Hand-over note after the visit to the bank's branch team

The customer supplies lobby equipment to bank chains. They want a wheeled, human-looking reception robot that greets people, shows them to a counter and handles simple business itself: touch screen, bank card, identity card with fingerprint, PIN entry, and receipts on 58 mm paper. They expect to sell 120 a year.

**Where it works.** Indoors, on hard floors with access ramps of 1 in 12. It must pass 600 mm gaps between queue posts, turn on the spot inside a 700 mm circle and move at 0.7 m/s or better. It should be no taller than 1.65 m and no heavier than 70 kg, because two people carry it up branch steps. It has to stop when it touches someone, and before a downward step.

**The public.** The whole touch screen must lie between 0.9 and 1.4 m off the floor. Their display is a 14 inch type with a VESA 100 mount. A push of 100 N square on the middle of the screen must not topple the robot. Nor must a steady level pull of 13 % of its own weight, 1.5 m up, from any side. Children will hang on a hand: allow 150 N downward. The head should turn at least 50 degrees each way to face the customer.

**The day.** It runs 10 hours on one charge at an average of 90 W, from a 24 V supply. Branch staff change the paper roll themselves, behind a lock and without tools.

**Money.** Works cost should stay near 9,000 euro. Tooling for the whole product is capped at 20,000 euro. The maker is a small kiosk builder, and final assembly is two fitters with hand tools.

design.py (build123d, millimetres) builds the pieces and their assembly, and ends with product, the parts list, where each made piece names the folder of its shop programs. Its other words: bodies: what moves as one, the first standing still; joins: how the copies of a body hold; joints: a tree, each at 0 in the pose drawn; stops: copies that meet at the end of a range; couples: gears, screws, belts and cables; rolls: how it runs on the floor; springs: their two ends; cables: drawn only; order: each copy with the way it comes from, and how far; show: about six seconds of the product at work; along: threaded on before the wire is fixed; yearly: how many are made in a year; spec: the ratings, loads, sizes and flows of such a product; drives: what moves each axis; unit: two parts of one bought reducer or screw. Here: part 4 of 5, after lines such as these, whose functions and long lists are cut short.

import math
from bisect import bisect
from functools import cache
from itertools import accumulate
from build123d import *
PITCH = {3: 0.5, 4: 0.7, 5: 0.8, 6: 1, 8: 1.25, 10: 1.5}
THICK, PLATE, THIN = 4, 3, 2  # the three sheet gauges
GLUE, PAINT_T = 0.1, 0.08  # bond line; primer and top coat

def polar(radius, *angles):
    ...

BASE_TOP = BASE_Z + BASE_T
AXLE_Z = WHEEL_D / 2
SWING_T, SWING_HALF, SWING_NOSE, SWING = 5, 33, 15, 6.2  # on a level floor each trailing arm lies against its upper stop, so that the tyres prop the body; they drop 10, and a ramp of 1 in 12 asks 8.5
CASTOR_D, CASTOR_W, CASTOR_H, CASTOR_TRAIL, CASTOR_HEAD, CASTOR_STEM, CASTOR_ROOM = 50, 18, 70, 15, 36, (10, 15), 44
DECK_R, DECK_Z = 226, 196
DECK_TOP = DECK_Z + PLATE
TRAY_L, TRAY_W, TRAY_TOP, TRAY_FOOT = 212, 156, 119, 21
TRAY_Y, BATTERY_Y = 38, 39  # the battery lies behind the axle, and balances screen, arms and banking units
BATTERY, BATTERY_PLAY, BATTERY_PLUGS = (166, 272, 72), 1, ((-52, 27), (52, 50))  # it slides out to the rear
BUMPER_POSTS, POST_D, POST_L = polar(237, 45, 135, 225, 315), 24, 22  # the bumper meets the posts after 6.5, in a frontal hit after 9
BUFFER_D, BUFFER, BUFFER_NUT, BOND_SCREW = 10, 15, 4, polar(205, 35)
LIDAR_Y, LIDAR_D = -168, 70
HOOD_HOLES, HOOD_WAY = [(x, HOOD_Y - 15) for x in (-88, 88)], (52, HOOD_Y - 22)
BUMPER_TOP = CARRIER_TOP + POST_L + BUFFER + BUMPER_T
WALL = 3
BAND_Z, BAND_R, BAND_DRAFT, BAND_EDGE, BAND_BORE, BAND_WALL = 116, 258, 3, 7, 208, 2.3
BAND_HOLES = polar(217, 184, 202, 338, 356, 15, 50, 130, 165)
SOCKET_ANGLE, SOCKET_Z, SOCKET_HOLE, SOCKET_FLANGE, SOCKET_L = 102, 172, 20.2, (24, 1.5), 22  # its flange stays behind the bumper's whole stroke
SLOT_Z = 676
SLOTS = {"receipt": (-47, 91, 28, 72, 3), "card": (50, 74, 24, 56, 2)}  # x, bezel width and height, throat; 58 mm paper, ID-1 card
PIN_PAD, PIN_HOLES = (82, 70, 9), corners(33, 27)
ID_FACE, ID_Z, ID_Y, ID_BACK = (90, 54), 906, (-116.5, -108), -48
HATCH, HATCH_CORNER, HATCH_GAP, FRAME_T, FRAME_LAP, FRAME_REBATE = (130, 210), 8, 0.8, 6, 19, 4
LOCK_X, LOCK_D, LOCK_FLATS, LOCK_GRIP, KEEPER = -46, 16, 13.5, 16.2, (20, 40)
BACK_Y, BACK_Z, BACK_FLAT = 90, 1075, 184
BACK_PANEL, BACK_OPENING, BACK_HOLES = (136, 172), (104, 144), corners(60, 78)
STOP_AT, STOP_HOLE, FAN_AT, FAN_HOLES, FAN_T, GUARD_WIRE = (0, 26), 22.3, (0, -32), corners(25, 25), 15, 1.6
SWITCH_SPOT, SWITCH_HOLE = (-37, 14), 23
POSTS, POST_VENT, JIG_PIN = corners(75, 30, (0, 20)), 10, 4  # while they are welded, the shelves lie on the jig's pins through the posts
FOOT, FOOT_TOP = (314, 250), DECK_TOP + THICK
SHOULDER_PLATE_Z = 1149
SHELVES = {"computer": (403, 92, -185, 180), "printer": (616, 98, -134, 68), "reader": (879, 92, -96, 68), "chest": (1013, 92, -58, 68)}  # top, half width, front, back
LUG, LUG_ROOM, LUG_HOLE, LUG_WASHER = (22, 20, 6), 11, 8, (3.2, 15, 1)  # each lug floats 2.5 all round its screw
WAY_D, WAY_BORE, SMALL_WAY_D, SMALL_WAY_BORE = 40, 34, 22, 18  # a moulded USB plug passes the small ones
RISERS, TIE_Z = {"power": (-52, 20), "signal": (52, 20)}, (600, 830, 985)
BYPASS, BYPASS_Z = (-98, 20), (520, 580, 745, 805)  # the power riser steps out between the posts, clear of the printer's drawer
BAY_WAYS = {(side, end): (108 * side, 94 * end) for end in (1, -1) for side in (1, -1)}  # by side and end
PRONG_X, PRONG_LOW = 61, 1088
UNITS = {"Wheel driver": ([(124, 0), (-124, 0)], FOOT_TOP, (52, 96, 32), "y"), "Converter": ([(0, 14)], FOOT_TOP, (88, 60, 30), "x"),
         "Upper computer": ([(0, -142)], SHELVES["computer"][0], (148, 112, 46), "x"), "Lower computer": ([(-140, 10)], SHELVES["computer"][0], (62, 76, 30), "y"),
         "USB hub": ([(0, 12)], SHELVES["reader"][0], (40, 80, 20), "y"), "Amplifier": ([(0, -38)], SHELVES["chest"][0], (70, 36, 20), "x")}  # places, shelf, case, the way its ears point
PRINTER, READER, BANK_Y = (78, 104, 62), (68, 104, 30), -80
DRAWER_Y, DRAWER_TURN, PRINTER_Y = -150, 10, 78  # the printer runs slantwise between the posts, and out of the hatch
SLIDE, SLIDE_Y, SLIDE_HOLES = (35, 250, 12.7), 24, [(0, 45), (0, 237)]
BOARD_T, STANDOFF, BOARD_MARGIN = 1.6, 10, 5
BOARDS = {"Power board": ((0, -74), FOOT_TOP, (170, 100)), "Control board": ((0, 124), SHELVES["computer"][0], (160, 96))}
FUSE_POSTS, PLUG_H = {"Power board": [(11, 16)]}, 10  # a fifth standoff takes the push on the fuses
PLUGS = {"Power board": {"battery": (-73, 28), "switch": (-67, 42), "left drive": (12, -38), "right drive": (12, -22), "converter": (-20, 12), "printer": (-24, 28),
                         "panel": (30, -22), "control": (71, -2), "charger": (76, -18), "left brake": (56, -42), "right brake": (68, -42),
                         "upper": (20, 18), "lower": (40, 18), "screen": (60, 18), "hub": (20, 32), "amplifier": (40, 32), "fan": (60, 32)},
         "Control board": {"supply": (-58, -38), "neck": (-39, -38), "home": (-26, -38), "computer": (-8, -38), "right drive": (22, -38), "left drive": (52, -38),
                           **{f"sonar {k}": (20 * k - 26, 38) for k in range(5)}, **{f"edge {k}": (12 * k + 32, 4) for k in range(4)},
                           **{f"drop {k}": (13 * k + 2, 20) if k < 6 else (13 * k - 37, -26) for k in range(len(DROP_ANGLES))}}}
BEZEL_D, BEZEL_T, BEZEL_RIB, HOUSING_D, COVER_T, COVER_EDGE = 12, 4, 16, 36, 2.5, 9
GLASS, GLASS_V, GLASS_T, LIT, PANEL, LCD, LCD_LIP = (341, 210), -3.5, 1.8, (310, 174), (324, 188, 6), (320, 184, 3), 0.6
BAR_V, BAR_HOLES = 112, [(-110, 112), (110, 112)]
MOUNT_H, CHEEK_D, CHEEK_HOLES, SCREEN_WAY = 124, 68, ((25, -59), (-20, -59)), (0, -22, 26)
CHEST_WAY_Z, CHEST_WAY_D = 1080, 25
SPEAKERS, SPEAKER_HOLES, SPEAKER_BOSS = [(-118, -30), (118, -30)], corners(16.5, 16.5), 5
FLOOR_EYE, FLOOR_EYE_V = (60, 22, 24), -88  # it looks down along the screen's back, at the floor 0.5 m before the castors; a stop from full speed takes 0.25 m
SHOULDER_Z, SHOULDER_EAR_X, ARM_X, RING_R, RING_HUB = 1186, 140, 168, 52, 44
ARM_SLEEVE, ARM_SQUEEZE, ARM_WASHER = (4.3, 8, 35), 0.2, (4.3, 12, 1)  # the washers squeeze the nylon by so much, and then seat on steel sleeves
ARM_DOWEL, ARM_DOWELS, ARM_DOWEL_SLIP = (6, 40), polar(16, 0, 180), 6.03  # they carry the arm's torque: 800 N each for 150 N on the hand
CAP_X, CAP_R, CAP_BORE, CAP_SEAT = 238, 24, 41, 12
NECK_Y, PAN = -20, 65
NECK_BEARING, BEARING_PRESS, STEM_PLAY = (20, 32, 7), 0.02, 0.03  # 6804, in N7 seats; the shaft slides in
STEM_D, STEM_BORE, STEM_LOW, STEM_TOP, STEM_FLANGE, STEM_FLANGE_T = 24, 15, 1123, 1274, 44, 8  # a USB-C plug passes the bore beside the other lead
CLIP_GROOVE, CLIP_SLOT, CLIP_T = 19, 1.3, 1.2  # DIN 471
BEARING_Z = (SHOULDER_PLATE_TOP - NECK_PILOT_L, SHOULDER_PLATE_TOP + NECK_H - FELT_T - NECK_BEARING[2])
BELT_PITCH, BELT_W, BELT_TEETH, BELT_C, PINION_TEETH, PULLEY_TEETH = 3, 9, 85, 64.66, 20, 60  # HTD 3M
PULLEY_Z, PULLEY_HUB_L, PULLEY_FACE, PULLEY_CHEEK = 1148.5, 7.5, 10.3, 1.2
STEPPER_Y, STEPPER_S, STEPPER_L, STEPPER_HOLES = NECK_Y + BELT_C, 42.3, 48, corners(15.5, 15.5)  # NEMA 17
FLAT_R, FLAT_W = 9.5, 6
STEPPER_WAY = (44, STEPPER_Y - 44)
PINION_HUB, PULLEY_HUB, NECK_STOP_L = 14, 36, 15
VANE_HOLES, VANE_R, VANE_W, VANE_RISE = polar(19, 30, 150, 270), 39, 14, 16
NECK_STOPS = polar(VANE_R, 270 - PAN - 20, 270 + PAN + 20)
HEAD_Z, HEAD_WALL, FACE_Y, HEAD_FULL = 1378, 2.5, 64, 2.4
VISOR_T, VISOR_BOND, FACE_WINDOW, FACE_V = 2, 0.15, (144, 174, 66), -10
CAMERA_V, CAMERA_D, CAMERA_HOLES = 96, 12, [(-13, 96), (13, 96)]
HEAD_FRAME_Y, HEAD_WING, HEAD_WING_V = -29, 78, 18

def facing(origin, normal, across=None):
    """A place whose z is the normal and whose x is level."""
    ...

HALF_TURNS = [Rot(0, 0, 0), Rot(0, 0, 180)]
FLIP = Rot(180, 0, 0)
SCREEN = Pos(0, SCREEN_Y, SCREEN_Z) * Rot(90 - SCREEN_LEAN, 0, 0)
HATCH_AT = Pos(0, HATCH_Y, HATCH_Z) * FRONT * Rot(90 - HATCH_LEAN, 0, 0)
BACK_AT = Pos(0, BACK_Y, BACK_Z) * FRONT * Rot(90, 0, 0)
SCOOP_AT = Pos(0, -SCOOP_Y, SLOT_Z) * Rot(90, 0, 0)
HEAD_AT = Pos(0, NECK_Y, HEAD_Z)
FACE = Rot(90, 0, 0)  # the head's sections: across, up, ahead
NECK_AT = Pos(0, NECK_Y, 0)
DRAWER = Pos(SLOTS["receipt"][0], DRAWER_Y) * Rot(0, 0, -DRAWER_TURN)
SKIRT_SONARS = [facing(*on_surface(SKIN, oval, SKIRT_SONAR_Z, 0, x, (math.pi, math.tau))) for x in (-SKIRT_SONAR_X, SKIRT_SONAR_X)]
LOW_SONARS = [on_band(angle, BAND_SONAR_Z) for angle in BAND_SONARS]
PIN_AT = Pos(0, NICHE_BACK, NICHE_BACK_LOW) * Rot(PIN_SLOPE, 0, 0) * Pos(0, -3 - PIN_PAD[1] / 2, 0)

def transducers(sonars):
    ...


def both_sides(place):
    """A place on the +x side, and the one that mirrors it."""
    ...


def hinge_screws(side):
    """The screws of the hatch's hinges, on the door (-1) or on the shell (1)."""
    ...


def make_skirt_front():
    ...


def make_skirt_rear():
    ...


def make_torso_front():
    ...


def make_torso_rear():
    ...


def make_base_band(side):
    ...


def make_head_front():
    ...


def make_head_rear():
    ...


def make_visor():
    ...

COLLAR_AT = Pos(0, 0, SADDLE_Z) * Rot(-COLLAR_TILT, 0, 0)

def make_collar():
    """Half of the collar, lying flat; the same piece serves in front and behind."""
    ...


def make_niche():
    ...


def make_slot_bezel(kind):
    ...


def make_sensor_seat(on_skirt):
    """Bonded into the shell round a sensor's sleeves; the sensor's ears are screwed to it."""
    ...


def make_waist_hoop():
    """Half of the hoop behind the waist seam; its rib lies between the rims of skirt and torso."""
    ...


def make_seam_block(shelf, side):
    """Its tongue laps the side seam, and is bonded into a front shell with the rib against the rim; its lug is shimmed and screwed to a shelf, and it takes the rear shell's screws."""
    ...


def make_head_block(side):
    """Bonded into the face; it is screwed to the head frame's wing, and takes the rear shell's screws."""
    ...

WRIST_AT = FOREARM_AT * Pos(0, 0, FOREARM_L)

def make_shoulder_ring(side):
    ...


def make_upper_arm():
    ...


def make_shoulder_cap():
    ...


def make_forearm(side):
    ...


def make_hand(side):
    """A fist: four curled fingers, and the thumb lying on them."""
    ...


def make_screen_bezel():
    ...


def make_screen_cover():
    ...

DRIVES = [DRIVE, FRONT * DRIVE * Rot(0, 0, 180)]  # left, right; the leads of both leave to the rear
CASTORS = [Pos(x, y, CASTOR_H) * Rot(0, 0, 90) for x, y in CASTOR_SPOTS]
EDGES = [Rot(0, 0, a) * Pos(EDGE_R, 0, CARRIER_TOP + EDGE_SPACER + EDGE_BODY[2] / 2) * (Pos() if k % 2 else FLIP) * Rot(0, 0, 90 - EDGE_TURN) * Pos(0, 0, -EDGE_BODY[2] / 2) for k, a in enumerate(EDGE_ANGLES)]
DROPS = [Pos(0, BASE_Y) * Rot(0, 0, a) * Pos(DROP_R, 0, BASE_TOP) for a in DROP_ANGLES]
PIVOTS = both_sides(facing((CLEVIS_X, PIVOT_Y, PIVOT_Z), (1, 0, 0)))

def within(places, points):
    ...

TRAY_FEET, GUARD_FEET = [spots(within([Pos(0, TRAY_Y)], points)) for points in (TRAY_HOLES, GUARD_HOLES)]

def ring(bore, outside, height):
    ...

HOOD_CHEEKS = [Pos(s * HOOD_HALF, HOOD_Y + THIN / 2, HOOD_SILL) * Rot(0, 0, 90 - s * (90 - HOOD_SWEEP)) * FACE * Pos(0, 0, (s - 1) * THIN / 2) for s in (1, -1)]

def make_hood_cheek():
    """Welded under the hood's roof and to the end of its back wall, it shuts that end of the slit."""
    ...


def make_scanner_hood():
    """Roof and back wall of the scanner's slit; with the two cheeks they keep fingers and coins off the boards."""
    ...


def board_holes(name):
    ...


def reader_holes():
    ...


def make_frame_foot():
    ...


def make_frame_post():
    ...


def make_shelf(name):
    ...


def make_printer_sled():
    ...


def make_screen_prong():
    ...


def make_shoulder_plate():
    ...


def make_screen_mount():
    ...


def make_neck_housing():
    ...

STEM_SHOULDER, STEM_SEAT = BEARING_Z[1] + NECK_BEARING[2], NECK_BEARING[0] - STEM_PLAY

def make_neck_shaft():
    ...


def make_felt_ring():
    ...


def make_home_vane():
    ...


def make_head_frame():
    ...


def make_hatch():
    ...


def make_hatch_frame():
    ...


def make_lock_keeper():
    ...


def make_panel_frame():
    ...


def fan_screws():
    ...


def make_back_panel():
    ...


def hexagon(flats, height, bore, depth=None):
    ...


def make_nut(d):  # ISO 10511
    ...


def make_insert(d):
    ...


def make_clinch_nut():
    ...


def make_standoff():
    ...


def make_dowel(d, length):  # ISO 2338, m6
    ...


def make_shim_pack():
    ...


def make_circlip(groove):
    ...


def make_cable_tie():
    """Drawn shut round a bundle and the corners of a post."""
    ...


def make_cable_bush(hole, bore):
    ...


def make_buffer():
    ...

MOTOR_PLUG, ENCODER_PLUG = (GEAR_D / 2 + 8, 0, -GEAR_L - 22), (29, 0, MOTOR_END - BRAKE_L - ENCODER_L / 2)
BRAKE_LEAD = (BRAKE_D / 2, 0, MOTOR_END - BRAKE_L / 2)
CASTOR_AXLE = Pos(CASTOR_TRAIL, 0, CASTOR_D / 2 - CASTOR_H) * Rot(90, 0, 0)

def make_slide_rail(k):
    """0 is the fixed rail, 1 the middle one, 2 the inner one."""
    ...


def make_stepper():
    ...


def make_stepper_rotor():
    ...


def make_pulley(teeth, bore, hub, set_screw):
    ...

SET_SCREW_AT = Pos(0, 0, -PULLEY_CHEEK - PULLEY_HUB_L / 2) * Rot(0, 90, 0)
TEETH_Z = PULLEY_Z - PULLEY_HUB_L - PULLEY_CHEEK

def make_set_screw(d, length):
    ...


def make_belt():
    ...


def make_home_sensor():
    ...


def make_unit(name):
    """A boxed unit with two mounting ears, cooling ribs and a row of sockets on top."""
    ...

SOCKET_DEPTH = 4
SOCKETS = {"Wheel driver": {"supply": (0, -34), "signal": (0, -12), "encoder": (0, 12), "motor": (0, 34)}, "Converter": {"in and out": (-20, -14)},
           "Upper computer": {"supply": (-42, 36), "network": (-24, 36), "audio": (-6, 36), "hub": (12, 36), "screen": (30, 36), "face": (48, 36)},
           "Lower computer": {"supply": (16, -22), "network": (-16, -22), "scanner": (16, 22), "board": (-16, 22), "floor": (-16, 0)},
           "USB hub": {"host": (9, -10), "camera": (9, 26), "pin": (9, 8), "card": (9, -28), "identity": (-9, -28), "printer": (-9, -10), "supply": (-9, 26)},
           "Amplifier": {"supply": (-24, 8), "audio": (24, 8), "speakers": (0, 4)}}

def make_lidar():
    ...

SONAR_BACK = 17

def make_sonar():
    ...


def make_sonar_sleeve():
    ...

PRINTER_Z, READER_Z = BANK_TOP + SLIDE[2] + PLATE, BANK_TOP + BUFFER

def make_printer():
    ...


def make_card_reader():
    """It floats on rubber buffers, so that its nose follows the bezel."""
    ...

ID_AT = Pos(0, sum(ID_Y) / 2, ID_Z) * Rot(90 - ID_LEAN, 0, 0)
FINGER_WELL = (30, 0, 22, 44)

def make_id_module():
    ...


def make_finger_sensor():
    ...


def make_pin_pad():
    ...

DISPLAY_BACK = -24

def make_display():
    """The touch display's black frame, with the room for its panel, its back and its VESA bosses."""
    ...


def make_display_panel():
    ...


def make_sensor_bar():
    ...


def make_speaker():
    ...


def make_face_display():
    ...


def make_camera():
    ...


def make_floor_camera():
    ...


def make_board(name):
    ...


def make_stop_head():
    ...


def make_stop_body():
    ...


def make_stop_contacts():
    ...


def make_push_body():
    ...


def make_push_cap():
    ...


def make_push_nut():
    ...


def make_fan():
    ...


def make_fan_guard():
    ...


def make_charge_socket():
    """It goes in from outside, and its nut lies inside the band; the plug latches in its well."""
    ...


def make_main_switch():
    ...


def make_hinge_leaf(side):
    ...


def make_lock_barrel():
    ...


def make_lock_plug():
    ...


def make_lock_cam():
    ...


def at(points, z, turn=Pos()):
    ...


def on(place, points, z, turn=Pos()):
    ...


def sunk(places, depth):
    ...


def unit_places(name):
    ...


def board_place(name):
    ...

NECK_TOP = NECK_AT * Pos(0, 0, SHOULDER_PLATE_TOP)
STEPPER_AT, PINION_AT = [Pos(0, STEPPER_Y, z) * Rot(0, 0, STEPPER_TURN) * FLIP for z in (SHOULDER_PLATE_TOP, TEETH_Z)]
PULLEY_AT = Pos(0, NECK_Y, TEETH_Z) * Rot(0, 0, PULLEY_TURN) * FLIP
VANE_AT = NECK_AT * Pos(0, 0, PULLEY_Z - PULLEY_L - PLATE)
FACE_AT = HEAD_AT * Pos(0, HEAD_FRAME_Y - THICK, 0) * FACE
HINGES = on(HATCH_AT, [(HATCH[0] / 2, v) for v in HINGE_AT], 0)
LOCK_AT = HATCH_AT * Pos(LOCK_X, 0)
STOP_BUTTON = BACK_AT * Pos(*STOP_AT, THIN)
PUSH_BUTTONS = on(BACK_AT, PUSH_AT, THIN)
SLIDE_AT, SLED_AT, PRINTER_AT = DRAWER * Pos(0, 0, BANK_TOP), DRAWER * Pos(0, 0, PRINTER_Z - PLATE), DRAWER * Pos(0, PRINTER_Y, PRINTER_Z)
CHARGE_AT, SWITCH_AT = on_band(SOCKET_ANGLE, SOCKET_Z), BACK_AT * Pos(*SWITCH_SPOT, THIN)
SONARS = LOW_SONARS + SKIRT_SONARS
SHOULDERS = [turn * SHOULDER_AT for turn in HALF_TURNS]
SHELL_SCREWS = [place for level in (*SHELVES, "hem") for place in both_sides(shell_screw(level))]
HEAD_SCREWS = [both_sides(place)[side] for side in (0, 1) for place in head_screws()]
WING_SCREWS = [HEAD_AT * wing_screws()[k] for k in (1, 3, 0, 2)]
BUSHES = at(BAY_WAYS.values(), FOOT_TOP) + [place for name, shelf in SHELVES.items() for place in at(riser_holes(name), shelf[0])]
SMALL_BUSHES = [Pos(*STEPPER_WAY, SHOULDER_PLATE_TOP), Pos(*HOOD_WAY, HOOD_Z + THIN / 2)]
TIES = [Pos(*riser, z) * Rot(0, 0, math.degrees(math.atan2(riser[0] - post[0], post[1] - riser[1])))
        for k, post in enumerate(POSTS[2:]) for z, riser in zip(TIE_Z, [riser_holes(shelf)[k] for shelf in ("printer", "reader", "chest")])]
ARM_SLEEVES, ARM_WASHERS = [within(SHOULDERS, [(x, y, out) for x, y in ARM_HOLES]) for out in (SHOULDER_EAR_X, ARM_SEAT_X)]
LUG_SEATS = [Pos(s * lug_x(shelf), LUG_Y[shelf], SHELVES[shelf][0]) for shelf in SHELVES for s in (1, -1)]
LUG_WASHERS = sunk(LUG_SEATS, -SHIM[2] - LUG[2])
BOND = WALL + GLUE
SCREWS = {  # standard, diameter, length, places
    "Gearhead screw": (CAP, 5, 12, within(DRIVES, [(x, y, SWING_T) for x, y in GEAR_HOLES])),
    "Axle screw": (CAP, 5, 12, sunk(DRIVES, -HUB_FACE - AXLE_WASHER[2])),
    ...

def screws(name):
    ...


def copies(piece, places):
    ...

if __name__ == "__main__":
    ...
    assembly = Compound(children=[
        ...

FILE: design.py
        *copies(make_clinch_nut(), at(GUARD_FEET, TRAY_TOP - THIN, FLIP) + at(BAND_HOLES + HOOD_HOLES, DECK_Z, FLIP)),  # Clinch nut
        Pos(0, LIDAR_Y, DECK_TOP) * make_lidar(),  # Laser scanner-1
        Pos() * make_scanner_hood(),  # Scanner hood-1
        *copies(make_hood_cheek(), HOOD_CHEEKS),  # Hood cheek
        Pos() * make_base_band(-1),  # Front band-1
        Pos() * make_base_band(1),  # Rear band-1
        *copies(make_sonar(), SONARS),  # Ultrasonic sensor
        *copies(make_sonar_sleeve(), transducers(SONARS)),  # Sensor sleeve
        *copies(make_sensor_seat(False), LOW_SONARS),  # Band sensor seat
        *copies(make_sensor_seat(True), SKIRT_SONARS),  # Skirt sensor seat
        CHARGE_AT * make_charge_socket(),  # Charging socket-1
        CHARGE_AT * Pos(0, 0, -BAND_WALL - 0.35) * FLIP * hexagon(23, 3, 20),  # Socket nut-1
        SWITCH_AT * make_main_switch(),  # Main switch-1
        Pos(0, 0, DECK_TOP) * make_frame_foot(),  # Frame foot-1
        *copies(make_frame_post(), at(POSTS, FOOT_TOP)),  # Frame post
        Pos(0, 0, SHELVES["computer"][0]) * make_shelf("computer"),  # Computer shelf-1
        Pos(0, 0, SHELVES["printer"][0]) * make_shelf("printer"),  # Printer shelf-1
        Pos(0, 0, SHELVES["reader"][0]) * make_shelf("reader"),  # Reader shelf-1
        Pos(0, 0, SHELVES["chest"][0]) * make_shelf("chest"),  # Chest shelf-1
        *copies(make_screen_prong(), [Location(Plane.YZ.offset(x)) for x in (PRONG_X, -PRONG_X - THICK)]),  # Screen prong
        Pos(0, 0, SHOULDER_PLATE_Z) * make_shoulder_plate(),  # Shoulder plate-1
        *copies(make_cable_bush(WAY_D, WAY_BORE), BUSHES),  # Cable bush
        *copies(make_cable_bush(SMALL_WAY_D, SMALL_WAY_BORE), SMALL_BUSHES),  # Small cable bush
        *copies(make_cable_tie(), TIES),  # Cable tie
        *copies(make_unit("Wheel driver"), unit_places("Wheel driver")),  # Wheel driver
        *copies(make_unit("Converter"), unit_places("Converter")),  # Converter
        *copies(make_unit("Upper computer"), unit_places("Upper computer")),  # Upper computer
        *copies(make_unit("Lower computer"), unit_places("Lower computer")),  # Lower computer
        *copies(make_unit("USB hub"), unit_places("USB hub")),  # USB hub
        *copies(make_unit("Amplifier"), unit_places("Amplifier")),  # Amplifier
        *copies(make_standoff(), [place for name, board in BOARDS.items() for place in at(board_holes(name), board[1])]),  # Board standoff
        board_place("Power board") * make_board("Power board"),  # Power board-1
        board_place("Control board") * make_board("Control board"),  # Control board-1
        SLIDE_AT * make_slide_rail(0),  # Slide fixed rail-1
        SLIDE_AT * make_slide_rail(1),  # Slide middle rail-1
        SLIDE_AT * make_slide_rail(2),  # Slide inner rail-1
        SLED_AT * make_printer_sled(),  # Printer sled-1
        PRINTER_AT * make_printer(),  # Receipt printer-1
        *copies(make_buffer(), at(reader_holes(), READER_Z, FLIP)),  # Reader buffer
        Pos(SLOTS["card"][0], BANK_Y, READER_Z) * make_card_reader(),  # Card reader-1
        Pos() * make_id_module(),  # ID module-1
        ID_AT * Pos(*FINGER_WELL[:2]) * make_finger_sensor(),  # Fingerprint sensor-1
        NECK_TOP * make_neck_housing(),  # Neck housing-1
        *copies(ring(NECK_BEARING[0], 23.8, NECK_BEARING[2]), [NECK_AT * Pos(0, 0, z) for z in BEARING_Z]),  # Bearing inner ring
        *copies(ring(23.9, *NECK_BEARING[1:]), [NECK_AT * Pos(0, 0, z) for z in BEARING_Z]),  # Bearing outer ring
        NECK_AT * Pos(0, 0, STEM_SHOULDER) * make_felt_ring(),  # Felt ring-1
        NECK_AT * Pos(0, 0, STEM_TOP) * make_neck_shaft(),  # Neck shaft-1
        NECK_AT * Pos(0, 0, BEARING_Z[0] - CLIP_T) * make_circlip(CLIP_GROOVE),  # Circlip-1
        PULLEY_AT * make_pulley(PULLEY_TEETH, NECK_BEARING[0], PULLEY_HUB, 4),  # Neck pulley-1
        PULLEY_AT * SET_SCREW_AT * Pos(0, 0, FLAT_R + 8) * make_set_screw(4, 8),  # Pulley set screw-1
        VANE_AT * make_home_vane(),  # Home vane-1
        NECK_TOP * Pos(0, 0, -THICK) * make_home_sensor(),  # Home sensor-1
        *copies(hexagon(7, NECK_STOP_L, 4), on(NECK_TOP, NECK_STOPS, -THICK - NECK_STOP_L)),  # Neck stop
        STEPPER_AT * make_stepper(),  # Neck motor stator-1
        STEPPER_AT * make_stepper_rotor(),  # Neck motor rotor-1
        PINION_AT * make_pulley(PINION_TEETH, 5, PINION_HUB, 3),  # Neck pinion-1
        PINION_AT * SET_SCREW_AT * Pos(0, 0, PINION_HUB / 2) * make_set_screw(3, 5),  # Pinion set screw-1
        NECK_AT * Pos(0, 0, TEETH_Z - PULLEY_FACE / 2) * make_belt(),  # Neck belt-1
        Pos() * make_skirt_front(),  # Front skirt-1
        Pos() * make_skirt_rear(),  # Rear skirt-1
        Pos() * make_torso_front(),  # Chest shell-1
        Pos() * make_torso_rear(),  # Back shell-1
        Pos() * make_seam_block("computer", 1),  # Left hem block-1
        Pos() * make_seam_block("computer", -1),  # Right hem block-1
        Pos() * make_seam_block("printer", 1),  # Left hip block-1
        Pos() * make_seam_block("printer", -1),  # Right hip block-1
        Pos() * make_seam_block("reader", 1),  # Left waist block-1
        Pos() * make_seam_block("reader", -1),  # Right waist block-1
        Pos() * make_seam_block("chest", 1),  # Left chest block-1
        Pos() * make_seam_block("chest", -1),  # Right chest block-1
        *copies(make_shim_pack(), LUG_SEATS),  # Lug shims
        *copies(ring(*LUG_WASHER), LUG_WASHERS),  # Lug washer
        *copies(make_waist_hoop(), HALF_TURNS),  # Waist hoop
        *copies(make_insert(4), sunk(SHELL_SCREWS, BOND + 0.1)),  # Shell insert
        SCOOP_AT * Pos(SLOTS["receipt"][0], 0) * make_slot_bezel("receipt"),  # Receipt bezel-1
        SCOOP_AT * Pos(SLOTS["card"][0], 0) * make_slot_bezel("card"),  # Card bezel-1
        Pos() * make_niche(),  # PIN pad niche-1
        PIN_AT * make_pin_pad(),  # PIN pad-1
        HATCH_AT * Pos(0, 0, -BOND) * make_hatch_frame(),  # Hatch frame-1
        HATCH_AT * Pos(FRAME_REBATE - (HATCH[0] + KEEPER[0]) / 2, 0, -BOND - FRAME_T - GLUE) * make_lock_keeper(),  # Lock keeper-1
        HATCH_AT * make_hatch(),  # Hatch-1
        *copies(make_hinge_leaf(1), HINGES),  # Hinge leaf
        *copies(make_hinge_leaf(-1), HINGES),  # Hinge flap
        *copies(make_nut(3), on(HATCH_AT, hinge_screws(-1), -WALL, FLIP)),  # Hatch nut
        LOCK_AT * make_lock_barrel(),  # Lock barrel-1
        LOCK_AT * make_lock_plug(),  # Lock plug-1
        LOCK_AT * Pos(0, 0, -WALL) * FLIP * hexagon(19, 2.5, LOCK_D),  # Lock nut-1
        LOCK_AT * Pos(0, 0, -LOCK_GRIP) * make_lock_cam(),  # Lock cam-1
        BACK_AT * Pos(0, 0, -BOND) * make_panel_frame(),  # Panel frame-1
        *copies(make_insert(3), on(HATCH_AT, hinge_screws(1), -BOND) + on(BACK_AT, BACK_HOLES, -BOND)),  # Frame insert
        BACK_AT * make_back_panel(),  # Back panel-1
        BACK_AT * Pos(*FAN_AT) * make_fan(),  # Fan-1
        BACK_AT * Pos(*FAN_AT, -FAN_T) * make_fan_guard(),  # Finger guard-1
        *copies(make_nut(3), on(BACK_AT, fan_screws(), -FAN_T - GUARD_WIRE, FLIP)),  # Fan nut
        STOP_BUTTON * make_stop_body(),  # Stop button body-1
        STOP_BUTTON * make_stop_head(),  # Stop button head-1
        STOP_BUTTON * Pos(0, 0, -THIN - 6) * ring(22, 29, 6),  # Stop button nut-1
        STOP_BUTTON * Pos(0, 0, -13) * make_stop_contacts(),  # Stop button contacts-1
        *copies(make_push_body(), PUSH_BUTTONS),  # Push button body
        *copies(make_push_cap(), PUSH_BUTTONS),  # Push button cap
        *copies(make_push_nut(), PUSH_BUTTONS),  # Push button nut
        SCREEN * make_screen_bezel(),  # Screen bezel-1
        SCREEN * make_display(),  # Touch display-1
        SCREEN * Pos(0, 0, -LCD_LIP) * make_display_panel(),  # Display panel-1
        SCREEN * make_sensor_bar(),  # Sensor bar-1
        *copies(make_speaker(), on(SCREEN, SPEAKERS, COVER_T - HOUSING_D + SPEAKER_BOSS)),  # Speaker
        SCREEN * make_screen_cover(),  # Screen cover-1
        SCREEN * Pos(0, 0, -HOUSING_D) * make_floor_camera(),  # Floor camera-1
        SCREEN * make_screen_mount(),  # Screen mount-1
        Pos() * make_shoulder_ring(1),  # Left shoulder ring-1
        Pos() * make_shoulder_ring(-1),  # Right shoulder ring-1
        *copies(make_upper_arm(), HALF_TURNS),  # Upper arm

        *copies(make_dowel(*ARM_DOWEL), within(SHOULDERS, [(x, y, SHOULDER_EAR_X - THICK) for x, y in ARM_DOWELS])),  # Arm dowel
        *copies(ring(*ARM_SLEEVE), ARM_SLEEVES),  # Arm sleeve
        *copies(ring(*ARM_WASHER), ARM_WASHERS),  # Arm washer
        *copies(make_shoulder_cap(), sunk(SHOULDERS, -CAP_X)),  # Shoulder cap
        Pos() * make_forearm(1),  # Left forearm-1
        Pos() * make_forearm(-1),  # Right forearm-1
        WRIST_AT * make_hand(1),  # Left hand-1
        both_sides(WRIST_AT)[1] * make_hand(-1),  # Right hand-1
        *copies(make_collar(), [turn * COLLAR_AT for turn in HALF_TURNS]),  # Collar
        HEAD_AT * make_head_frame(),  # Head frame-1
        FACE_AT * make_face_display(),  # Face display-1
        FACE_AT * Pos(0, CAMERA_V) * make_camera(),  # Camera-1
        HEAD_AT * make_head_front(),  # Face shell-1
        HEAD_AT * FACE * make_visor(),  # Visor-1
        HEAD_AT * make_head_block(1),  # Left head block-1
        HEAD_AT * make_head_block(-1),  # Right head block-1
        *copies(make_insert(3), sunk(WING_SCREWS, THICK) + sunk(SCREWS["Head screw"][3], PAINT_T + HEAD_WALL + 2 * GLUE)),  # Head insert
        HEAD_AT * make_head_rear(),  # Rear head shell-1
        *screws("Gearhead screw"),  # Gearhead screw
        *screws("Axle screw"),  # Axle screw
        *screws("Clevis screw"),  # Clevis screw
        *screws("Stud screw"),  # Stud screw
        *screws("Spring screw"),  # Spring screw
        *screws("Tray screw"),  # Tray screw
        *screws("Guard screw"),  # Guard screw
        *screws("Clamp screw"),  # Clamp screw
        *screws("Pillar screw"),  # Pillar screw
        *screws("Post screw"),  # Post screw
        *screws("Sensor screw"),  # Sensor screw
        *screws("Switch screw"),  # Switch screw
        *screws("Bonding screw"),  # Bonding screw
        *screws("Hood screw"),  # Hood screw
        *screws("Carrier screw"),  # Carrier screw
        *screws("Anti-tip screw"),  # Anti-tip screw
        *screws("Roller screw"),  # Roller screw
        *screws("Bumper screw"),  # Bumper screw
        *screws("Scanner screw"),  # Scanner screw
        *screws("Splice screw"),  # Splice screw
        *screws("Sonar screw"),  # Sonar screw
        *screws("Band screw"),  # Band screw
        *screws("Frame screw"),  # Frame screw
        *screws("Unit screw"),  # Unit screw
        *screws("Board screw"),  # Board screw
        *screws("Bank unit screw"),  # Bank unit screw
        *screws("Reader screw"),  # Reader screw
        *screws("Slide screw"),  # Slide screw
        *screws("Sled screw"),  # Sled screw
        *screws("Housing screw"),  # Housing screw
        *screws("Stop screw"),  # Stop screw
        *screws("Fork screw"),  # Fork screw
        *screws("Stepper screw"),  # Stepper screw
        *screws("Vane screw"),  # Vane screw
        *screws("Block screw"),  # Block screw
        *screws("Hoop screw"),  # Hoop screw
        *screws("Shell screw"),  # Shell screw
        *screws("Slot screw"),  # Slot screw
        *screws("PIN pad screw"),  # PIN pad screw
        *screws("Bar screw"),  # Bar screw
        *screws("Speaker screw"),  # Speaker screw
        *screws("Floor camera screw"),  # Floor camera screw
        *screws("Cover screw"),  # Cover screw
        *screws("VESA screw"),  # VESA screw
        *screws("Cheek screw"),  # Cheek screw
        *screws("Hinge screw"),  # Hinge screw
        *screws("Hatch screw"),  # Hatch screw
        *screws("Panel screw"),  # Panel screw
        *screws("Fan screw"),  # Fan screw
        *screws("Arm screw"),  # Arm screw
        *screws("Elbow screw"),  # Elbow screw
        *screws("Wrist screw"),  # Wrist screw
        *screws("Head frame screw"),  # Head frame screw
        *screws("Face screw"),  # Face screw
        *screws("Wing screw"),  # Wing screw
        *screws("Head screw"),  # Head screw
    ])


# Cables; their plugs and ring terminals are left off
LANES = [(0, 0), *polar(6.4, *range(0, 360, 60)), *polar(12.4, *range(15, 375, 30))]


def lane(way, k):
    x, y = {**BAY_WAYS, **RISERS, "bypass": BYPASS}[way]
    return x + LANES[k][0] * math.copysign(1, x), y + LANES[k][1] * math.copysign(1, y)


def point(place, *local):
    return tuple((place * Pos(*local)).position)


def plug(board, name):
    return point(board_place(board + " board"), *PLUGS[board + " board"][name], BOARD_T + PLUG_H)


def socket(unit, name, copy=0):
    return point(unit_places(unit)[copy], *SOCKETS[unit][name], UNITS[unit][2][2] - SOCKET_DEPTH)


def onto(end):
    return end[:2], end[2]


def lead(d, *moves, head_from=math.inf, ends_on=None):
    """A cable with rounded corners. A move is a point, a spot at the same height, or a height at the same spot. ends_on: the body that carries its end."""
    path = []
    for move in moves:
        path.append(Vector(*move, path[-1].Z) if isinstance(move, tuple) and len(move) == 2 else Vector(move) if isinstance(move, tuple) else Vector(path[-1].X, path[-1].Y, move))
    ways = [(b - a).normalized() for a, b in zip(path, path[1:])]
    through = [(path[0], ways[0])]
    for corner, before, after in zip(path[1:], ways, ways[1:]):
        reach = 3.4 * d * math.tan(math.radians(before.get_angle(after)) / 2)
        through += [(corner - before * reach, before), (corner + after * reach, after)] if reach > 0.5 else [(corner, after)]
    through.append((path[-1], ways[-1]))
    bodies = ["head" if p.Z > head_from else "base" for p, _ in through]
    bodies[-1] = ends_on or bodies[-1]
    return {"d": d, "finish": "black rubber", "through": [[body, [round(c, 2) for c in p], [round(c, 3) for c in way]] for body, (p, way) in zip(bodies, through)]}


def to_screen(u, v):
    """Through the chest and the screen's mount to the back of the display."""
    z = CHEST_WAY_Z + v - SCREEN_WAY[1]
    return z - 4, (u, -50), (u, -100), point(SCREEN, u, v, -HOUSING_D - 60)


def past_drawer(k):
    return [(*lane(way, k), z) for way, z in zip(("power", "bypass", "bypass", "power"), BYPASS_Z)]


def to_printer(u):
    """A loop over the sled, long enough for the drawer's whole travel."""
    return [point(SLED_AT, u, v, w) for v, w in ((165, 105), (265, 105), (265, 28), (PRINTER_Y + PRINTER[1] / 2, 28))]


def supply_leads():
    outlet, inlet = [(x, BATTERY_Y + BATTERY[1] / 2 + 6, TRAY_TOP + z) for x, z in BATTERY_PLUGS]
    power = lambda name, k: (plug("Power", name), 330 + 3 * k, lane("power", k))
    upward = lambda name, k: (*power(name, k), *past_drawer(k))
    bumper = [(x, y, BUMPER_TOP + 1.2) for x, y in polar(math.hypot(*BUMPER_POSTS[0]) - 3, 45)]
    stop_z, behind = BACK_Z + STOP_AT[1], outlet[1] + 28
    return [lead(8, outlet, (outlet[0], behind), (-108, behind), lane((-1, 1), 0), 290, (-137, 61), (-125, 26), *onto(plug("Power", "battery"))),
            lead(3.5, plug("Power", "switch"), 351, (-38, -20), lane("power", 7), *past_drawer(7), BACK_Z + SWITCH_SPOT[1], point(SWITCH_AT, 0, 0, -60), point(SWITCH_AT, 0, 0, -21)),
            lead(5, point(CHARGE_AT, 0, -3, -SOCKET_L), point(CHARGE_AT, 0, -3, -42), (inlet[0], behind, inlet[2]), inlet),
            lead(3, point(CHARGE_AT, 0, 3, -SOCKET_L), point(CHARGE_AT, 0, 3, -36), (80, behind, 180), (105, 130), lane((1, 1), 3), 282, (34, 85), (34, -30), *onto(plug("Power", "charger"))),
            lead(2, bumper[0], *onto((*BOND_SCREW[0], BASE_TOP + 5))),
            lead(7, plug("Power", "converter"), 262, *onto(socket("Converter", "in and out"))),
            lead(4, *power("printer", 0), *past_drawer(0)[:2], to_printer(-6)[0][2], *to_printer(-6), ends_on="printer drawer"),
            lead(4, *power("upper", 5), 480, *onto(socket("Upper computer", "supply"))),
            lead(3.5, *power("lower", 1), 470, (-95, 20), *onto(socket("Lower computer", "supply"))),
            lead(6, *power("control", 9), 455, *onto(plug("Control", "supply"))),
            lead(4, *upward("screen", 15), *to_screen(-4, -17), point(SCREEN, -4, -17, DISPLAY_BACK)),
            lead(3.5, *upward("hub", 3), 932, *onto(socket("USB hub", "supply"))),
            lead(3.5, *upward("amplifier", 4), 1052, *onto(socket("Amplifier", "supply"))),
            lead(3.5, *upward("fan", 12), 1110, (-45, BACK_Y - 10), BACK_Z + FAN_AT[1], (-30, BACK_Y - 10)),  # with slack to lift the panel off
            lead(4.5, *upward("panel", 10), 1135, (-48, 64), stop_z, (-10, 64)),
            *[lead(3, (s * 10, 52, stop_z), (s * 30, 52), (s * 30, 36, stop_z + 8), tab[2], tab[:2]) for s, button in zip((1, -1), PUSH_BUTTONS) for tab in [point(button, 4 * s, 0, -33)]]]


def past_post(k):
    """From the signal riser to the control board, inside the rear post."""
    return lane("signal", k)[0] - 18, 62


def drive_leads(k):
    s, side = 1 - 2 * k, ("left", "right")[k]
    name = f"{side} drive"

    def down_to(end, way_lane, z):
        """Through the deck and in at the tray's open end, with a bow that follows the arm."""
        x, y, _ = end = point(DRIVES[k], *end)
        u, v = lane((s, 1), way_lane)
        return (u, v), 180, (u + 16 * s, v, 140), z, (x, y + 62, AXLE_Z), end
    return [lead(5, plug("Power", name), 265, *onto(socket("Wheel driver", "supply", k))),
            lead(6, socket("Wheel driver", "motor", k), 275, *down_to(MOTOR_PLUG, 12, 115), ends_on=f"{side} swing arm"),
            lead(4, socket("Wheel driver", "encoder", k), 255, (s * 140, 60), *down_to(ENCODER_PLUG, 10, 98), ends_on=f"{side} swing arm"),
            lead(3, plug("Power", f"{side} brake"), 296, (s * 102, -40), *down_to(BRAKE_LEAD, 14, 108), ends_on=f"{side} swing arm"),
            lead(4, socket("Wheel driver", "signal", k), 305, (s * 95, 20), lane("signal", 7 + 5 * k), 446, past_post(7 + 5 * k), *onto(plug("Control", name)))]


def sensor_leads():
    def to_board(k, way, name):
        riser = (0, 1, 2, 3, 4, 5, 6, 8, 9, 10, 11, 17, 18, 16, 15, 13)[k]
        return 312 + 5 * k, (30, -50) if way[1] < 0 else (35, 85), lane("signal", riser), 452 + 4 * k, past_post(riser), *onto(plug("Control", name))
    leads = []
    for k, (edge, drop) in enumerate(zip(EDGES, DROPS)):
        way = s, e = (1, -1, -1, 1)[k], (1, 1, -1, -1)[k]
        leads += [lead(3, point(edge, -9, 15.5, 5), point(edge, -9, 30, 5), (s * 100, e * 146), 178, lane(way, 8), *to_board(2 * k, way, f"edge {k}")),
                  lead(3, point(drop, 0, 0, 14), *([60, (s * 132, -142)] if k < 2 else [88, (s * 35, -185), (s * 112, -140)]), 172, lane((s, -1), 7 if k < 2 else 9), *to_board(2 * k + 1, (s, -1), f"drop {k}"))]
    for k in range(4, len(DROPS)):
        s = 1 - 2 * (k % 2)
        way_lane, *inward = ((7, 60, (s * 150, 134)), (17, 88, (s * 136, 73)), (9, 88, (35, 185), (112, 140)))[k // 2 - 2]
        leads.append(lead(3, point(DROPS[k], 0, 0, 14), *inward, 172, lane((s, 1), way_lane), *to_board(7 + k, (s, 1), f"drop {k}")))
    for k, sonar in enumerate(LOW_SONARS):
        way = (1 if k else -1, -1)
        leads.append(lead(3, point(sonar, 0, 0, -SONAR_BACK), point(sonar, 0, 0, -33 if k == 1 else -80), *([(88, -216), (88, -135)] if k == 1 else []), lane(way, 3 if k == 1 else 0), *to_board(8 + k, way, f"sonar {k}")))
    for k, sonar in enumerate(SKIRT_SONARS):
        leads.append(lead(3, point(sonar, 0, 0, -SONAR_BACK), point(sonar, 0, 0, -60), (8 * k - 4, -20), (8 * k - 4, 90), *onto(plug("Control", f"sonar {k + 3}"))))
    centre = Vector(0, LIDAR_Y, DECK_TOP + 8)
    scanner = tuple(centre + (Vector(*HOOD_WAY, centre.Z) - centre).normalized() * LIDAR_D / 2)
    floor = [point(SCREEN, 9, FLOOR_EYE_V + FLOOR_EYE[1] / 2 + v, -HOUSING_D - FLOOR_EYE[2] / 2) for v in (28, 0)]
    return leads + [lead(4, scanner, HOOD_WAY, 372, (30, -50), lane("signal", 14), 500, (0, -35), (-110, -35), *onto(socket("Lower computer", "scanner"))),
                    lead(3.5, socket("Lower computer", "floor"), 510, (-110, -42), (0, -42), lane("signal", 4), CHEST_WAY_Z - 4, (9, -10), (9, -125), *floor)]


def data_leads():
    upper = lambda name, k: (socket("Upper computer", name), 480 + 3 * k, lane("signal", k))
    neck = lambda x: (1040, (x, NECK_Y, STEM_LOW - 30), STEM_LOW + 5, STEM_TOP - 5)
    stepper = point(STEPPER_AT, STEPPER_S / 2 + 5, 0, 6 - STEPPER_L)
    leads = [lead(5, socket("Upper computer", "network"), 490, *onto(socket("Lower computer", "network"))),
             lead(3, socket("Lower computer", "board"), 462, (-110, 86), *onto(plug("Control", "computer"))),
             lead(4, plug("Control", "neck"), 545, lane("signal", 11), 1060, (*STEPPER_WAY, 1120), stepper[2], stepper[:2]),
             lead(3, plug("Control", "home"), 552, lane("signal", 10), 1105, (20, -65), (0, NECK_Y - VANE_R - 11), SHOULDER_PLATE_Z - 3),
             lead(3, *upper("audio", 5), 1052, *onto(socket("Amplifier", "audio"))),
             lead(4, *upper("hub", 16), 925, *onto(socket("USB hub", "host"))),
             lead(6, *upper("screen", 15), *to_screen(4, -18), point(SCREEN, 4, -18, DISPLAY_BACK)),
             lead(5, *upper("face", 13), *neck(2), HEAD_Z + FACE_V, (2, NECK_Y + HEAD_FRAME_Y - THICK - 3), head_from=STEM_TOP - 10),
             lead(3.5, socket("USB hub", "camera"), 932, lane("signal", 12), *neck(-2.6), HEAD_Z + CAMERA_V, (0, NECK_Y + HEAD_FRAME_Y - THICK), head_from=STEM_TOP - 10),
             lead(3.5, socket("USB hub", "identity"), ID_Z + 12, (socket("USB hub", "identity")[0], ID_BACK)),
             lead(3.5, socket("USB hub", "pin"), 940, lane("signal", 0), 740, point(PIN_AT, 0, 15, -52), point(PIN_AT, 0, 15, -PIN_PAD[2])),
             lead(3.5, socket("USB hub", "card"), 948, lane("signal", 1), SLOT_Z + 8, (lane("signal", 1)[0], BANK_Y + READER[1] / 2)),
             lead(3.5, socket("USB hub", "printer"), 925, lane("power", 14), 780, *to_printer(6), ends_on="printer drawer"),
             lead(2.5, *[point(SCREEN, 20, *p) for p in ((BAR_V, -BEZEL_T - 5.6), (BAR_V, -22), (62, -22))])]
    for s in (-1, 1):
        x, y, z = socket("Amplifier", "speakers")
        behind = [(s * 3, -26, -29), (s * 80, -30, -29), (s * 92, -30, -17), (s * (SPEAKERS[1][0] - 15), -30, -17)]
        leads.append(lead(2.5, (x + 2 * s, y, z), *to_screen(s * 3, -26), *[point(SCREEN, *p) for p in behind]))
    return leads


# The product
def made(material, finish, *names):
    return {name: {"folder": name.lower().replace(" ", "_").replace("-", "_"), "material": material, "finish": finish} for name in names}


def bought(what, finish, grams, material="steel", *threads, **more):
    return {"bought": what, "finish": finish, "grams": grams, "material": material, **({"threads": sum(threads, [])} if threads else {}), **more}


def thread(d, points, start, end, male=False, pitch=None, place=Pos()):
    return [{"male": male, "d": d, "pitch": pitch or PITCH[d], "from": list(point(place, *p, start)), "to": list(point(place, *p, end))} for p in points]


def each(name, *numbers):
    """The names of these copies; of all, if it is a screw."""
    return [f"{name}-{k}" for k in numbers or range(1, len(SCREWS[name][3]) + 1)]


def pair(name, k):
    return each(name, 2 * k - 1, 2 * k)


def four(name, k=1):
    return each(name, *range(4 * k - 3, 4 * k + 1))


def put(names, way=(0, 0, 1), travel=300):
    way = Plane(way).z_dir if isinstance(way, Location) else way
    return {"put": [names] if isinstance(names, str) else names, "from": [round(c, 4) for c in way], "travel": travel}


def slide_in(names, *path):
    return {"put": [names] if isinstance(names, str) else names, "path": [list(move) for move in path]}


def tighten(name, *numbers):
    """Steps that drive these screws in along their own axes."""
    ways = {}
    for copy in each(name, *numbers):
        ways.setdefault(tuple(round(c, 4) + 0 for c in Plane(SCREWS[name][3][int(copy.split("-")[-1]) - 1]).z_dir), []).append(copy)
    return [put(names, way, SCREWS[name][2] + 25) for way, names in ways.items()]


def group(name, first, *steps):
    return {"group": name, "steps": [{"put": [first] if isinstance(first, str) else first}, *steps]}


UP, DOWN, AHEAD, BEHIND, CENTRE = (0, 0, 1), (0, 0, -1), (0, -1, 0), (0, 1, 0), [(0, 0)]
SIDES = {1: ("Left", (1, 0, 0)), 2: ("Right", (-1, 0, 0))}
CORNERS = {1: "front right", 2: "front left", 3: "rear right", 4: "rear left"}
BLOCKS = [f"{side} {level} block" for level in ("hem", "hip", "waist", "chest") for side in ("Left", "Right")]
SENSOR_SEATS = each("Band sensor seat", 1, 2, 3) + pair("Skirt sensor seat", 1)
GEARMOTOR_PARTS = ("Gearhead", "Gearhead output", "Wheel motor stator", "Wheel motor rotor", "Wheel brake", "Wheel encoder")
GEARMOTOR = "planetary gearbox 60 mm, 30:1, with brushless motor 24 V 60 W 3000 rpm 3.8 A, spring brake 24 V 0.3 A and encoder"
CASTOR = f"swivel castor, stem or bolt hole 50 x 18, M10 x 15, 40 kg, trail {CASTOR_TRAIL}"
ROLLER = "guide roller 25 x 13, bore 6, hub 15 long, nylon tread on two sealed ball races, 40 kg"
RUNNER = "ball-bearing telescopic slide 35 x 250, full extension, rails tapped M4, hold-in detent"
PUSH = "panel push button 16 mm, momentary, flush, 3 A"
STEPPER = "stepper motor NEMA 17, 42 x 48, 0.55 N m, 1.5 A"
STOP = "latching mushroom stop button for a 22 mm hole, 2 NC contacts 24 V 3 A"
LOCK = "cam lock 16 x 16, cam 30, keyed alike"
CHARGER = "round flush charging socket for a 20 mm hole, front mount, 4 pins, 10 A"
DISPLAY = "14 inch open-frame touch display, 12 V 8 W, VESA 100"
IDENTITY = "ID card and fingerprint module, USB 5 V 1.5 W"
WHITE, BLUE, BLACK, ZINC, ALUMINIUM = "white paint", "#1c2f8f paint", "black plastic", "zinc steel", "aluminium"


def drive_steps(k):
    side, out = SIDES[k]
    inward = DRIVES[k - 1] * FLIP
    return [group(f"{side} wheel", f"Wheel hub-{k}", put(f"Tyre-{k}", out, 50)),
            group(f"{side} drive", f"{side} swing arm-1", put(f"Pivot sleeve-{k}", out, 30), put(f"Pivot bush-{2 * k - 1}", out, 20), put(f"Pivot bush-{2 * k}", inward, 20),
                  put(f"Pivot clevis-{k}", DOWN, 50), put(f"Pivot screw-{k}", inward, 80), put(f"Pivot nut-{k}", out, 30),
                  put([f"{name}-{k}" for name in GEARMOTOR_PARTS], inward, 100), *tighten("Gearhead screw", *range(4 * k - 3, 4 * k + 1)),
                  put(f"Wheel key-{k}", BEHIND, 80), put(f"@{side} wheel", out, 60), put(f"Axle washer-{k}", out, 40), *tighten("Axle screw", k)),
            put(f"Spring stud-{k}"), *tighten("Stud screw", k), put(f"Bump stop-{k}"), put(f"@{side} drive"), *tighten("Clevis screw", 2 * k - 1, 2 * k),
            put(f"Bump stop-{k + 2}"), put(f"Wheel spring-{k}"), put(f"Spring cap-{k}"), *tighten("Spring screw", k)]


def castor_steps(k, end, carrier, *castors):
    numbers = range(4 * k - 3, 4 * k + 1)
    return [group(f"{end} castors", carrier, put(pair("Bumper post", k), UP, 20), *tighten("Post screw", 2 * k - 1, 2 * k), put(pair("Bumper buffer", k), UP, 20),
                  *[put([f"Castor {name}-{n}" for name in ("head", "fork", "wheel")], DOWN, 40) for n in castors], put(each("Castor nut", *castors), UP, 20),
                  put(four("Switch spacer", k), UP, 20), put(pair("Bumper switch", k), UP, 20), *tighten("Switch screw", *numbers)),
            put(four("Carrier spacer", k)), put(f"@{end} castors"), *tighten("Carrier screw", *numbers)]


def roller_steps(k):
    return [put([f"Roller hub-{k}", f"Anti-tip roller-{k}"], SIDES[k][1], 20), *tighten("Roller screw", k)]


def sonar_steps(*numbers):
    steps = []
    for k in numbers:
        inside = SONARS[k - 1] * FLIP
        steps += [put(pair("Sensor sleeve", k), SONARS[k - 1], 30), put(SENSOR_SEATS[k - 1], inside, 30), put(f"Ultrasonic sensor-{k}", inside, 30), *tighten("Sonar screw", 2 * k - 1, 2 * k)]
    return steps


def block_steps(*numbers):
    steps = []
    for k in numbers:
        inserts = [put(f"Shell insert-{n}", SHELL_SCREWS[n - 1], 20) for n in range(k, len(SHELL_SCREWS) + 1, len(BLOCKS))]
        steps += [group(BLOCKS[k - 1], BLOCKS[k - 1] + "-1", *inserts), slide_in("@" + BLOCKS[k - 1], (-20 if k % 2 else 20, 0, 0), (0, 80, 0))]
    return steps


def lug_steps(k):
    return [put(four("Lug shims", k), BEHIND, 80), put(four("Lug washer", k), BEHIND, 80), *tighten("Block screw", *range(4 * k - 3, 4 * k + 1))]


def head_block_steps(k):
    side, out = SIDES[k]
    return [group(f"{side} head block", f"{side} head block-1", put(pair("Head insert", k), BEHIND, 60), *[put(f"Head insert-{n + 4}", HEAD_SCREWS[n - 1], 20) for n in (2 * k - 1, 2 * k)]),
            slide_in(f"@{side} head block", (-10 * out[0], 0, 0), (0, 80, 0))]


def arm_steps(k):
    side, out = SIDES[k]
    return [group(f"{side} arm", f"{side} forearm-1", put(f"{side} hand-1", both_sides(WRIST_AT)[k - 1], 40), *tighten("Wrist screw", k), put(f"Upper arm-{k}", UP, 50), *tighten("Elbow screw", k)),
            put(f"{side} shoulder ring-1", out, 150), put(f"@{side} arm", out, 150), put(four("Arm sleeve", k), out, 120), put(four("Arm washer", k), out, 80),
            *tighten("Arm screw", *range(4 * k - 3, 4 * k + 1)), put(f"Shoulder cap-{k}", out, 40)]


DECK_NUTS = each("Clinch nut", *range(5, 5 + len(BAND_HOLES + HOOD_HOLES)))
ORDER = [
    {"put": ["Base plate-1"]}, put(four("Clevis dowel") + pair("Anti-tip dowel", 1), UP, 20),
    group("anti-tip", "Anti-tip block-1", *roller_steps(1), *roller_steps(2)), put("@anti-tip", DOWN, 20), *tighten("Anti-tip screw"),
    put(each("Drop sensor", *range(1, len(DROPS) + 1))), *tighten("Sensor screw"), *tighten("Bonding screw"),
    *drive_steps(1), *drive_steps(2), group("tray", "Battery tray-1", put(four("Clinch nut"), DOWN, 20)),
    put("@tray"), *tighten("Tray screw"), put(four("Pillar")), *tighten("Pillar screw"),
    *castor_steps(1, "rear", "Rear castor carrier-1", 3, 4), *castor_steps(2, "front", "Castor carrier-1", 1, 2), put("Battery guard-1"), *tighten("Guard screw"),
    group("deck", "Deck-1", put(DECK_NUTS, DOWN, 20), put("Laser scanner-1", UP, 20), *tighten("Scanner screw")), put("@deck"),
    group("rear bumper", "Bumper-1", put(pair("Bumper splice", 1), DOWN, 20), *tighten("Splice screw", 3, 4, 5, 6)),
    put("@rear bumper", BEHIND), put("Bumper-2", AHEAD), *tighten("Splice screw", 1, 2, 7, 8), *tighten("Bumper screw"),
    group("hood", "Scanner hood-1", put(pair("Hood cheek", 1), DOWN, 50)), put("@hood"), *tighten("Hood screw"), put("Small cable bush-2", UP, 20),
    group("front band", "Front band-1", *sonar_steps(1, 2, 3)), put("@front band", AHEAD), *tighten("Band screw", 1, 2, 3, 4),
    group("frame", "Frame foot-1", put(four("Frame post"), UP, 50), *[put(f"{name.title()} shelf-1", UP, 800) for name in SHELVES], put(pair("Screen prong", 1), UP, 100), put("Shoulder plate-1", UP, 50)),
    group("pinned frame", "@frame", *[put(pair("Arm dowel", k), out, 50) for k, (_, out) in SIDES.items()]), put("@pinned frame", UP, 100), *tighten("Frame screw"),
    put("Battery-1", BEHIND, 500), group("clamp", "Battery clamp-1", put("Battery pad-1", AHEAD, 20)), put("@clamp", BEHIND, 240), *tighten("Clamp screw"),
    group("rear band", "Rear band-1", put("Charging socket-1", CHARGE_AT, 30), put("Socket nut-1", CHARGE_AT * FLIP, 30)),
    put("@rear band", BEHIND), *tighten("Band screw", 5, 6, 7, 8), put(four("Cable bush"), UP, 20), put("Small cable bush-1", UP, 20),
    *[slide_in(each("Cable bush", *numbers), (0, 0, 12), (-x, 0, 0), (0, -300, 0)) for numbers, (x, _) in zip(((5, 9, 11), (6, 8, 10, 12)), RISERS.values())], slide_in("Cable bush-7", (0, 0, 12), (-200, 0, 0)),
    slide_in("Converter-1", (0, 0, 45), (0, -320, 0)), *tighten("Unit screw", 5, 6),
    slide_in("Wheel driver-1", (0, 0, 20), (200, 0, 0)), *tighten("Unit screw", 1, 2), slide_in("Wheel driver-2", (0, 0, 20), (-200, 0, 0)), *tighten("Unit screw", 3, 4),
    put(each("Board standoff", 1, 2, 3, 4, 5), UP, 60), slide_in("Power board-1", (0, 0, 40), (0, -260, 0)), put(each("Board screw", 1, 2, 3, 4, 5), UP, 60),
    slide_in(["ID module-1", "Fingerprint sensor-1"], (0, 0, 5), (0, -250, 0)), *tighten("Bank unit screw", 5, 6, 7, 8),
    slide_in([f"Slide {name} rail-1" for name in ("fixed", "middle", "inner")], (0, 0, 5), Plane(DRAWER).y_dir * 300), *tighten("Slide screw"),
    group("printer", "Printer sled-1", put("Receipt printer-1", UP, 20), *tighten("Bank unit screw", 1, 2, 3, 4)), slide_in("@printer", (0, 0, 5), Plane(DRAWER).y_dir * 300), *tighten("Sled screw"),
    group("card reader", "Card reader-1", put(four("Reader buffer"), DOWN, 20)), slide_in("@card reader", (0, 0, 5), (0, -250, 0)), *tighten("Reader screw"),
    slide_in("Upper computer-1", (0, 0, 20), (0, -200, 0)), *tighten("Unit screw", 7, 8), slide_in("Lower computer-1", (0, 0, 20), (-200, 0, 0)), *tighten("Unit screw", 9, 10),
    slide_in("USB hub-1", (0, 0, 10), (0, 200, 0)), *tighten("Unit screw", 11, 12), slide_in("Amplifier-1", (0, 0, 10), (0, -200, 0)), *tighten("Unit screw", 13, 14),
    put(each("Board standoff", 6, 7, 8, 9), UP, 40), slide_in("Control board-1", (0, 0, 20), (0, 220, 0)), *tighten("Board screw", 6, 7, 8, 9),
    group("neck", "Neck housing-1", put(["Bearing inner ring-1", "Bearing outer ring-1"], DOWN, 20), put(["Bearing inner ring-2", "Bearing outer ring-2"], UP, 20), put("Felt ring-1", UP, 20),
          put("Neck shaft-1", UP, 120), put("Circlip-1", DOWN, 40)),
    put("@neck", UP, 100), *tighten("Housing screw"), put(["Neck motor stator-1", "Neck motor rotor-1"], UP, 160), *tighten("Stepper screw"),
    put(["Home sensor-1", *pair("Neck stop", 1)], DOWN, 30), *tighten("Fork screw"), *tighten("Stop screw"),
    group("pulley", "Neck pulley-1", put("Home vane-1", DOWN, 30), *tighten("Vane screw")), slide_in("@pulley", (0, 0, -45), (0, -300, 0)),
    slide_in("Pulley set screw-1", Plane(PULLEY_AT * SET_SCREW_AT).z_dir * 40, (0, 0, -40), (0, 200, 0)),
    group("pinion", "Neck pinion-1", put("Pinion set screw-1", PINION_AT * SET_SCREW_AT, 20)), slide_in("@pinion", (0, 0, -45), (0, 250, 0)),
    {"put": ["Neck belt-1"], "in_place": "wound"},  # the endless belt is slipped over the pulleys with the motor slid forward
    {"put": each("Cable tie", *range(1, len(TIES) + 1)), "in_place": "tied"},
    group("front skirt", "Front skirt-1", put("Waist hoop-2", BEHIND, 200), *block_steps(3, 4, 1, 2), *tighten("Hoop screw", 1, 2), *sonar_steps(4, 5),
          put(["Receipt bezel-1", "Card bezel-1"], AHEAD, 120), *tighten("Slot screw")),
    put("@front skirt", AHEAD, 350), *lug_steps(1), put("Waist hoop-1", BEHIND, 200), *tighten("Hoop screw", 3, 4),
    group("niche", "PIN pad niche-1", slide_in("PIN pad-1", Plane(PIN_AT).z_dir * 11, (0, -120, 0)), *tighten("PIN pad screw")),
    group("chest", "Chest shell-1", put("@niche", BEHIND, 160), *block_steps(5, 6, 7, 8)), put("@chest", AHEAD), *lug_steps(2),
    group("cover", "Screen cover-1", put(pair("Speaker", 1), SCREEN, 40), *tighten("Speaker screw"), put("Floor camera-1", SCREEN * FLIP, 20), *tighten("Floor camera screw")),
    group("screen", "Screen bezel-1", put(["Touch display-1", "Display panel-1"], SCREEN, 60), put("Sensor bar-1", SCREEN * FLIP, 50), *tighten("Bar screw"), put("@cover", SCREEN * FLIP, 50),
          *tighten("Cover screw"), put("Screen mount-1", SCREEN * FLIP, 30), *tighten("VESA screw")),
    group("hatch", "Hatch-1", put(pair("Hinge leaf", 1) + pair("Hinge flap", 1), HATCH_AT, 20), *tighten("Hatch screw"), put(four("Hatch nut"), HATCH_AT * FLIP, 20),
          put(["Lock barrel-1", "Lock plug-1"], HATCH_AT, 30), put("Lock nut-1", HATCH_AT * FLIP, 20)),
    group("hatch frame", "Hatch frame-1", put(four("Frame insert"), HATCH_AT, 20), put("Lock keeper-1", HATCH_AT * FLIP, 20)),
    group("rear skirt", "Rear skirt-1", put("@hatch frame", AHEAD, 250), put("@hatch", HATCH_AT, 100), *tighten("Hinge screw"), put("Lock cam-1", HATCH_AT * FLIP, 250)),
    put("@rear skirt", BEHIND, 350),
    group("panel frame", "Panel frame-1", put(four("Frame insert", 2), BEHIND, 20)),
    group("back", "Back shell-1", put("@panel frame", AHEAD, 120)), put("@back", BEHIND), *tighten("Shell screw"),
    group("back panel", "Back panel-1", put("Fan-1", AHEAD, 20), put("Finger guard-1", AHEAD, 20), *tighten("Fan screw"), put(four("Fan nut"), AHEAD, 20), put(["Stop button body-1", "Stop button head-1"], BEHIND, 30),
          put("Stop button nut-1", AHEAD, 30), put("Stop button contacts-1", AHEAD, 30), put("Main switch-1", BEHIND, 40),
          *[put([f"Push button body-{k}", f"Push button cap-{k}"], BEHIND, 50) for k in SIDES], put(pair("Push button nut", 1), AHEAD, 50)),
    put("@back panel", BEHIND, 250), *tighten("Panel screw"), put("Collar-1", BEHIND, 250), put("Collar-2", AHEAD, 250),
    put("Head frame-1", UP, 50), *tighten("Head frame screw"), put(["Face display-1", "Camera-1"], AHEAD, 50), *tighten("Face screw"),
    group("face", "Face shell-1", put("Visor-1", AHEAD, 50), *head_block_steps(1), *head_block_steps(2)), put("@face", AHEAD, 200), *tighten("Wing screw"),
    put("Rear head shell-1", BEHIND, 200), *tighten("Head screw"), put("@screen", AHEAD, 200), *tighten("Cheek screw"), *arm_steps(1), *arm_steps(2)]


def hinge(name, base, body, place, **more):
    return {"name": name, "type": "hinge", "on": base, "moves": body, "at": list(place.position), "axis": list(Plane(place).z_dir), **more}


def slider(name, base, body, place, **more):
    return {**hinge(name, base, body, place, **more), "type": "slide"}


def wheel_joints(k):
    side, place, pivot = SIDES[k][0].lower(), facing(DRIVES[k - 1].position, (1, 0, 0)), facing(PIVOTS[k - 1].position, (1, 0, 0))
    arm = f"{side} swing arm"
    return [hinge(f"{side} springing", "base", arm, pivot, range=[-SWING, 0]), hinge(f"{side} wheel", arm, f"{side} wheel", place), hinge(f"{side} motor", arm, f"{side} rotor", place)]


def castor_joints(k):
    corner, place = CORNERS[k], CASTORS[k - 1]
    return [hinge(f"{corner} swivel", "base", f"{corner} fork", place), hinge(f"{corner} castor", f"{corner} fork", f"{corner} castor wheel", place * CASTOR_AXLE)]


def drawer_joint(name, base, body, **after):
    place = SLIDE_AT * Pos(0, SLIDE_Y + SLIDE[1], SLIDE[2] / 2) * Rot(-90, 0, 0)
    return slider(name, base, body, place, range=[0, SLIDE[1] / 2], after={"lock": 90, "hatch": 120, **after})


product = {
    "name": "Bank lobby reception robot",
    "yearly": 120,
    "pieces": {
        **made("ABS", WHITE, "Front skirt", "Rear skirt", "Chest shell", "Back shell", "Front band", "Rear band", "Face shell", "Rear head shell", "Hatch"),
        **made("ABS", "white plastic", "Hatch frame", "Panel frame", "Lock keeper"),
        **made("acrylic", "#0c0c12 plastic", "Visor"),  # smoked, so that only the lit face shows through
        **made("PA12", WHITE, "PIN pad niche", "Upper arm", "Shoulder cap", "Left forearm", "Right forearm", "Left hand", "Right hand", "Screen bezel", "Screen cover"),
        **made("PA12", BLUE, "Collar", "Left shoulder ring", "Right shoulder ring"),
        **made("PA12", "#d0201c paint", "Receipt bezel", "Card bezel"),

        **made("PA12", "white plastic", *BLOCKS, "Left head block", "Right head block", "Waist hoop", "Band sensor seat", "Skirt sensor seat"),
        **made("mild steel S235", ZINC, "Base plate", "Left swing arm", "Right swing arm", "Pivot sleeve", "Pivot clevis", "Castor carrier", "Rear castor carrier", "Bumper splice", "Battery clamp", "Home vane"),
        **made("mild steel S235", "dark grey paint", "Frame foot", "Frame post", *[f"{name.title()} shelf" for name in SHELVES], "Screen prong", "Shoulder plate"),
        **made("mild steel S235", WHITE, "Screen mount"),
        **made("steel DC01", ZINC, "Battery tray", "Battery guard"),
        **made("aluminium 5052-H32", ALUMINIUM, "Deck", "Head frame", "Printer sled"),
        **made("aluminium 5052-H32", WHITE, "Back panel", "Scanner hood", "Hood cheek"),
        **made("aluminium 3003-H14", ALUMINIUM, "Bumper"),
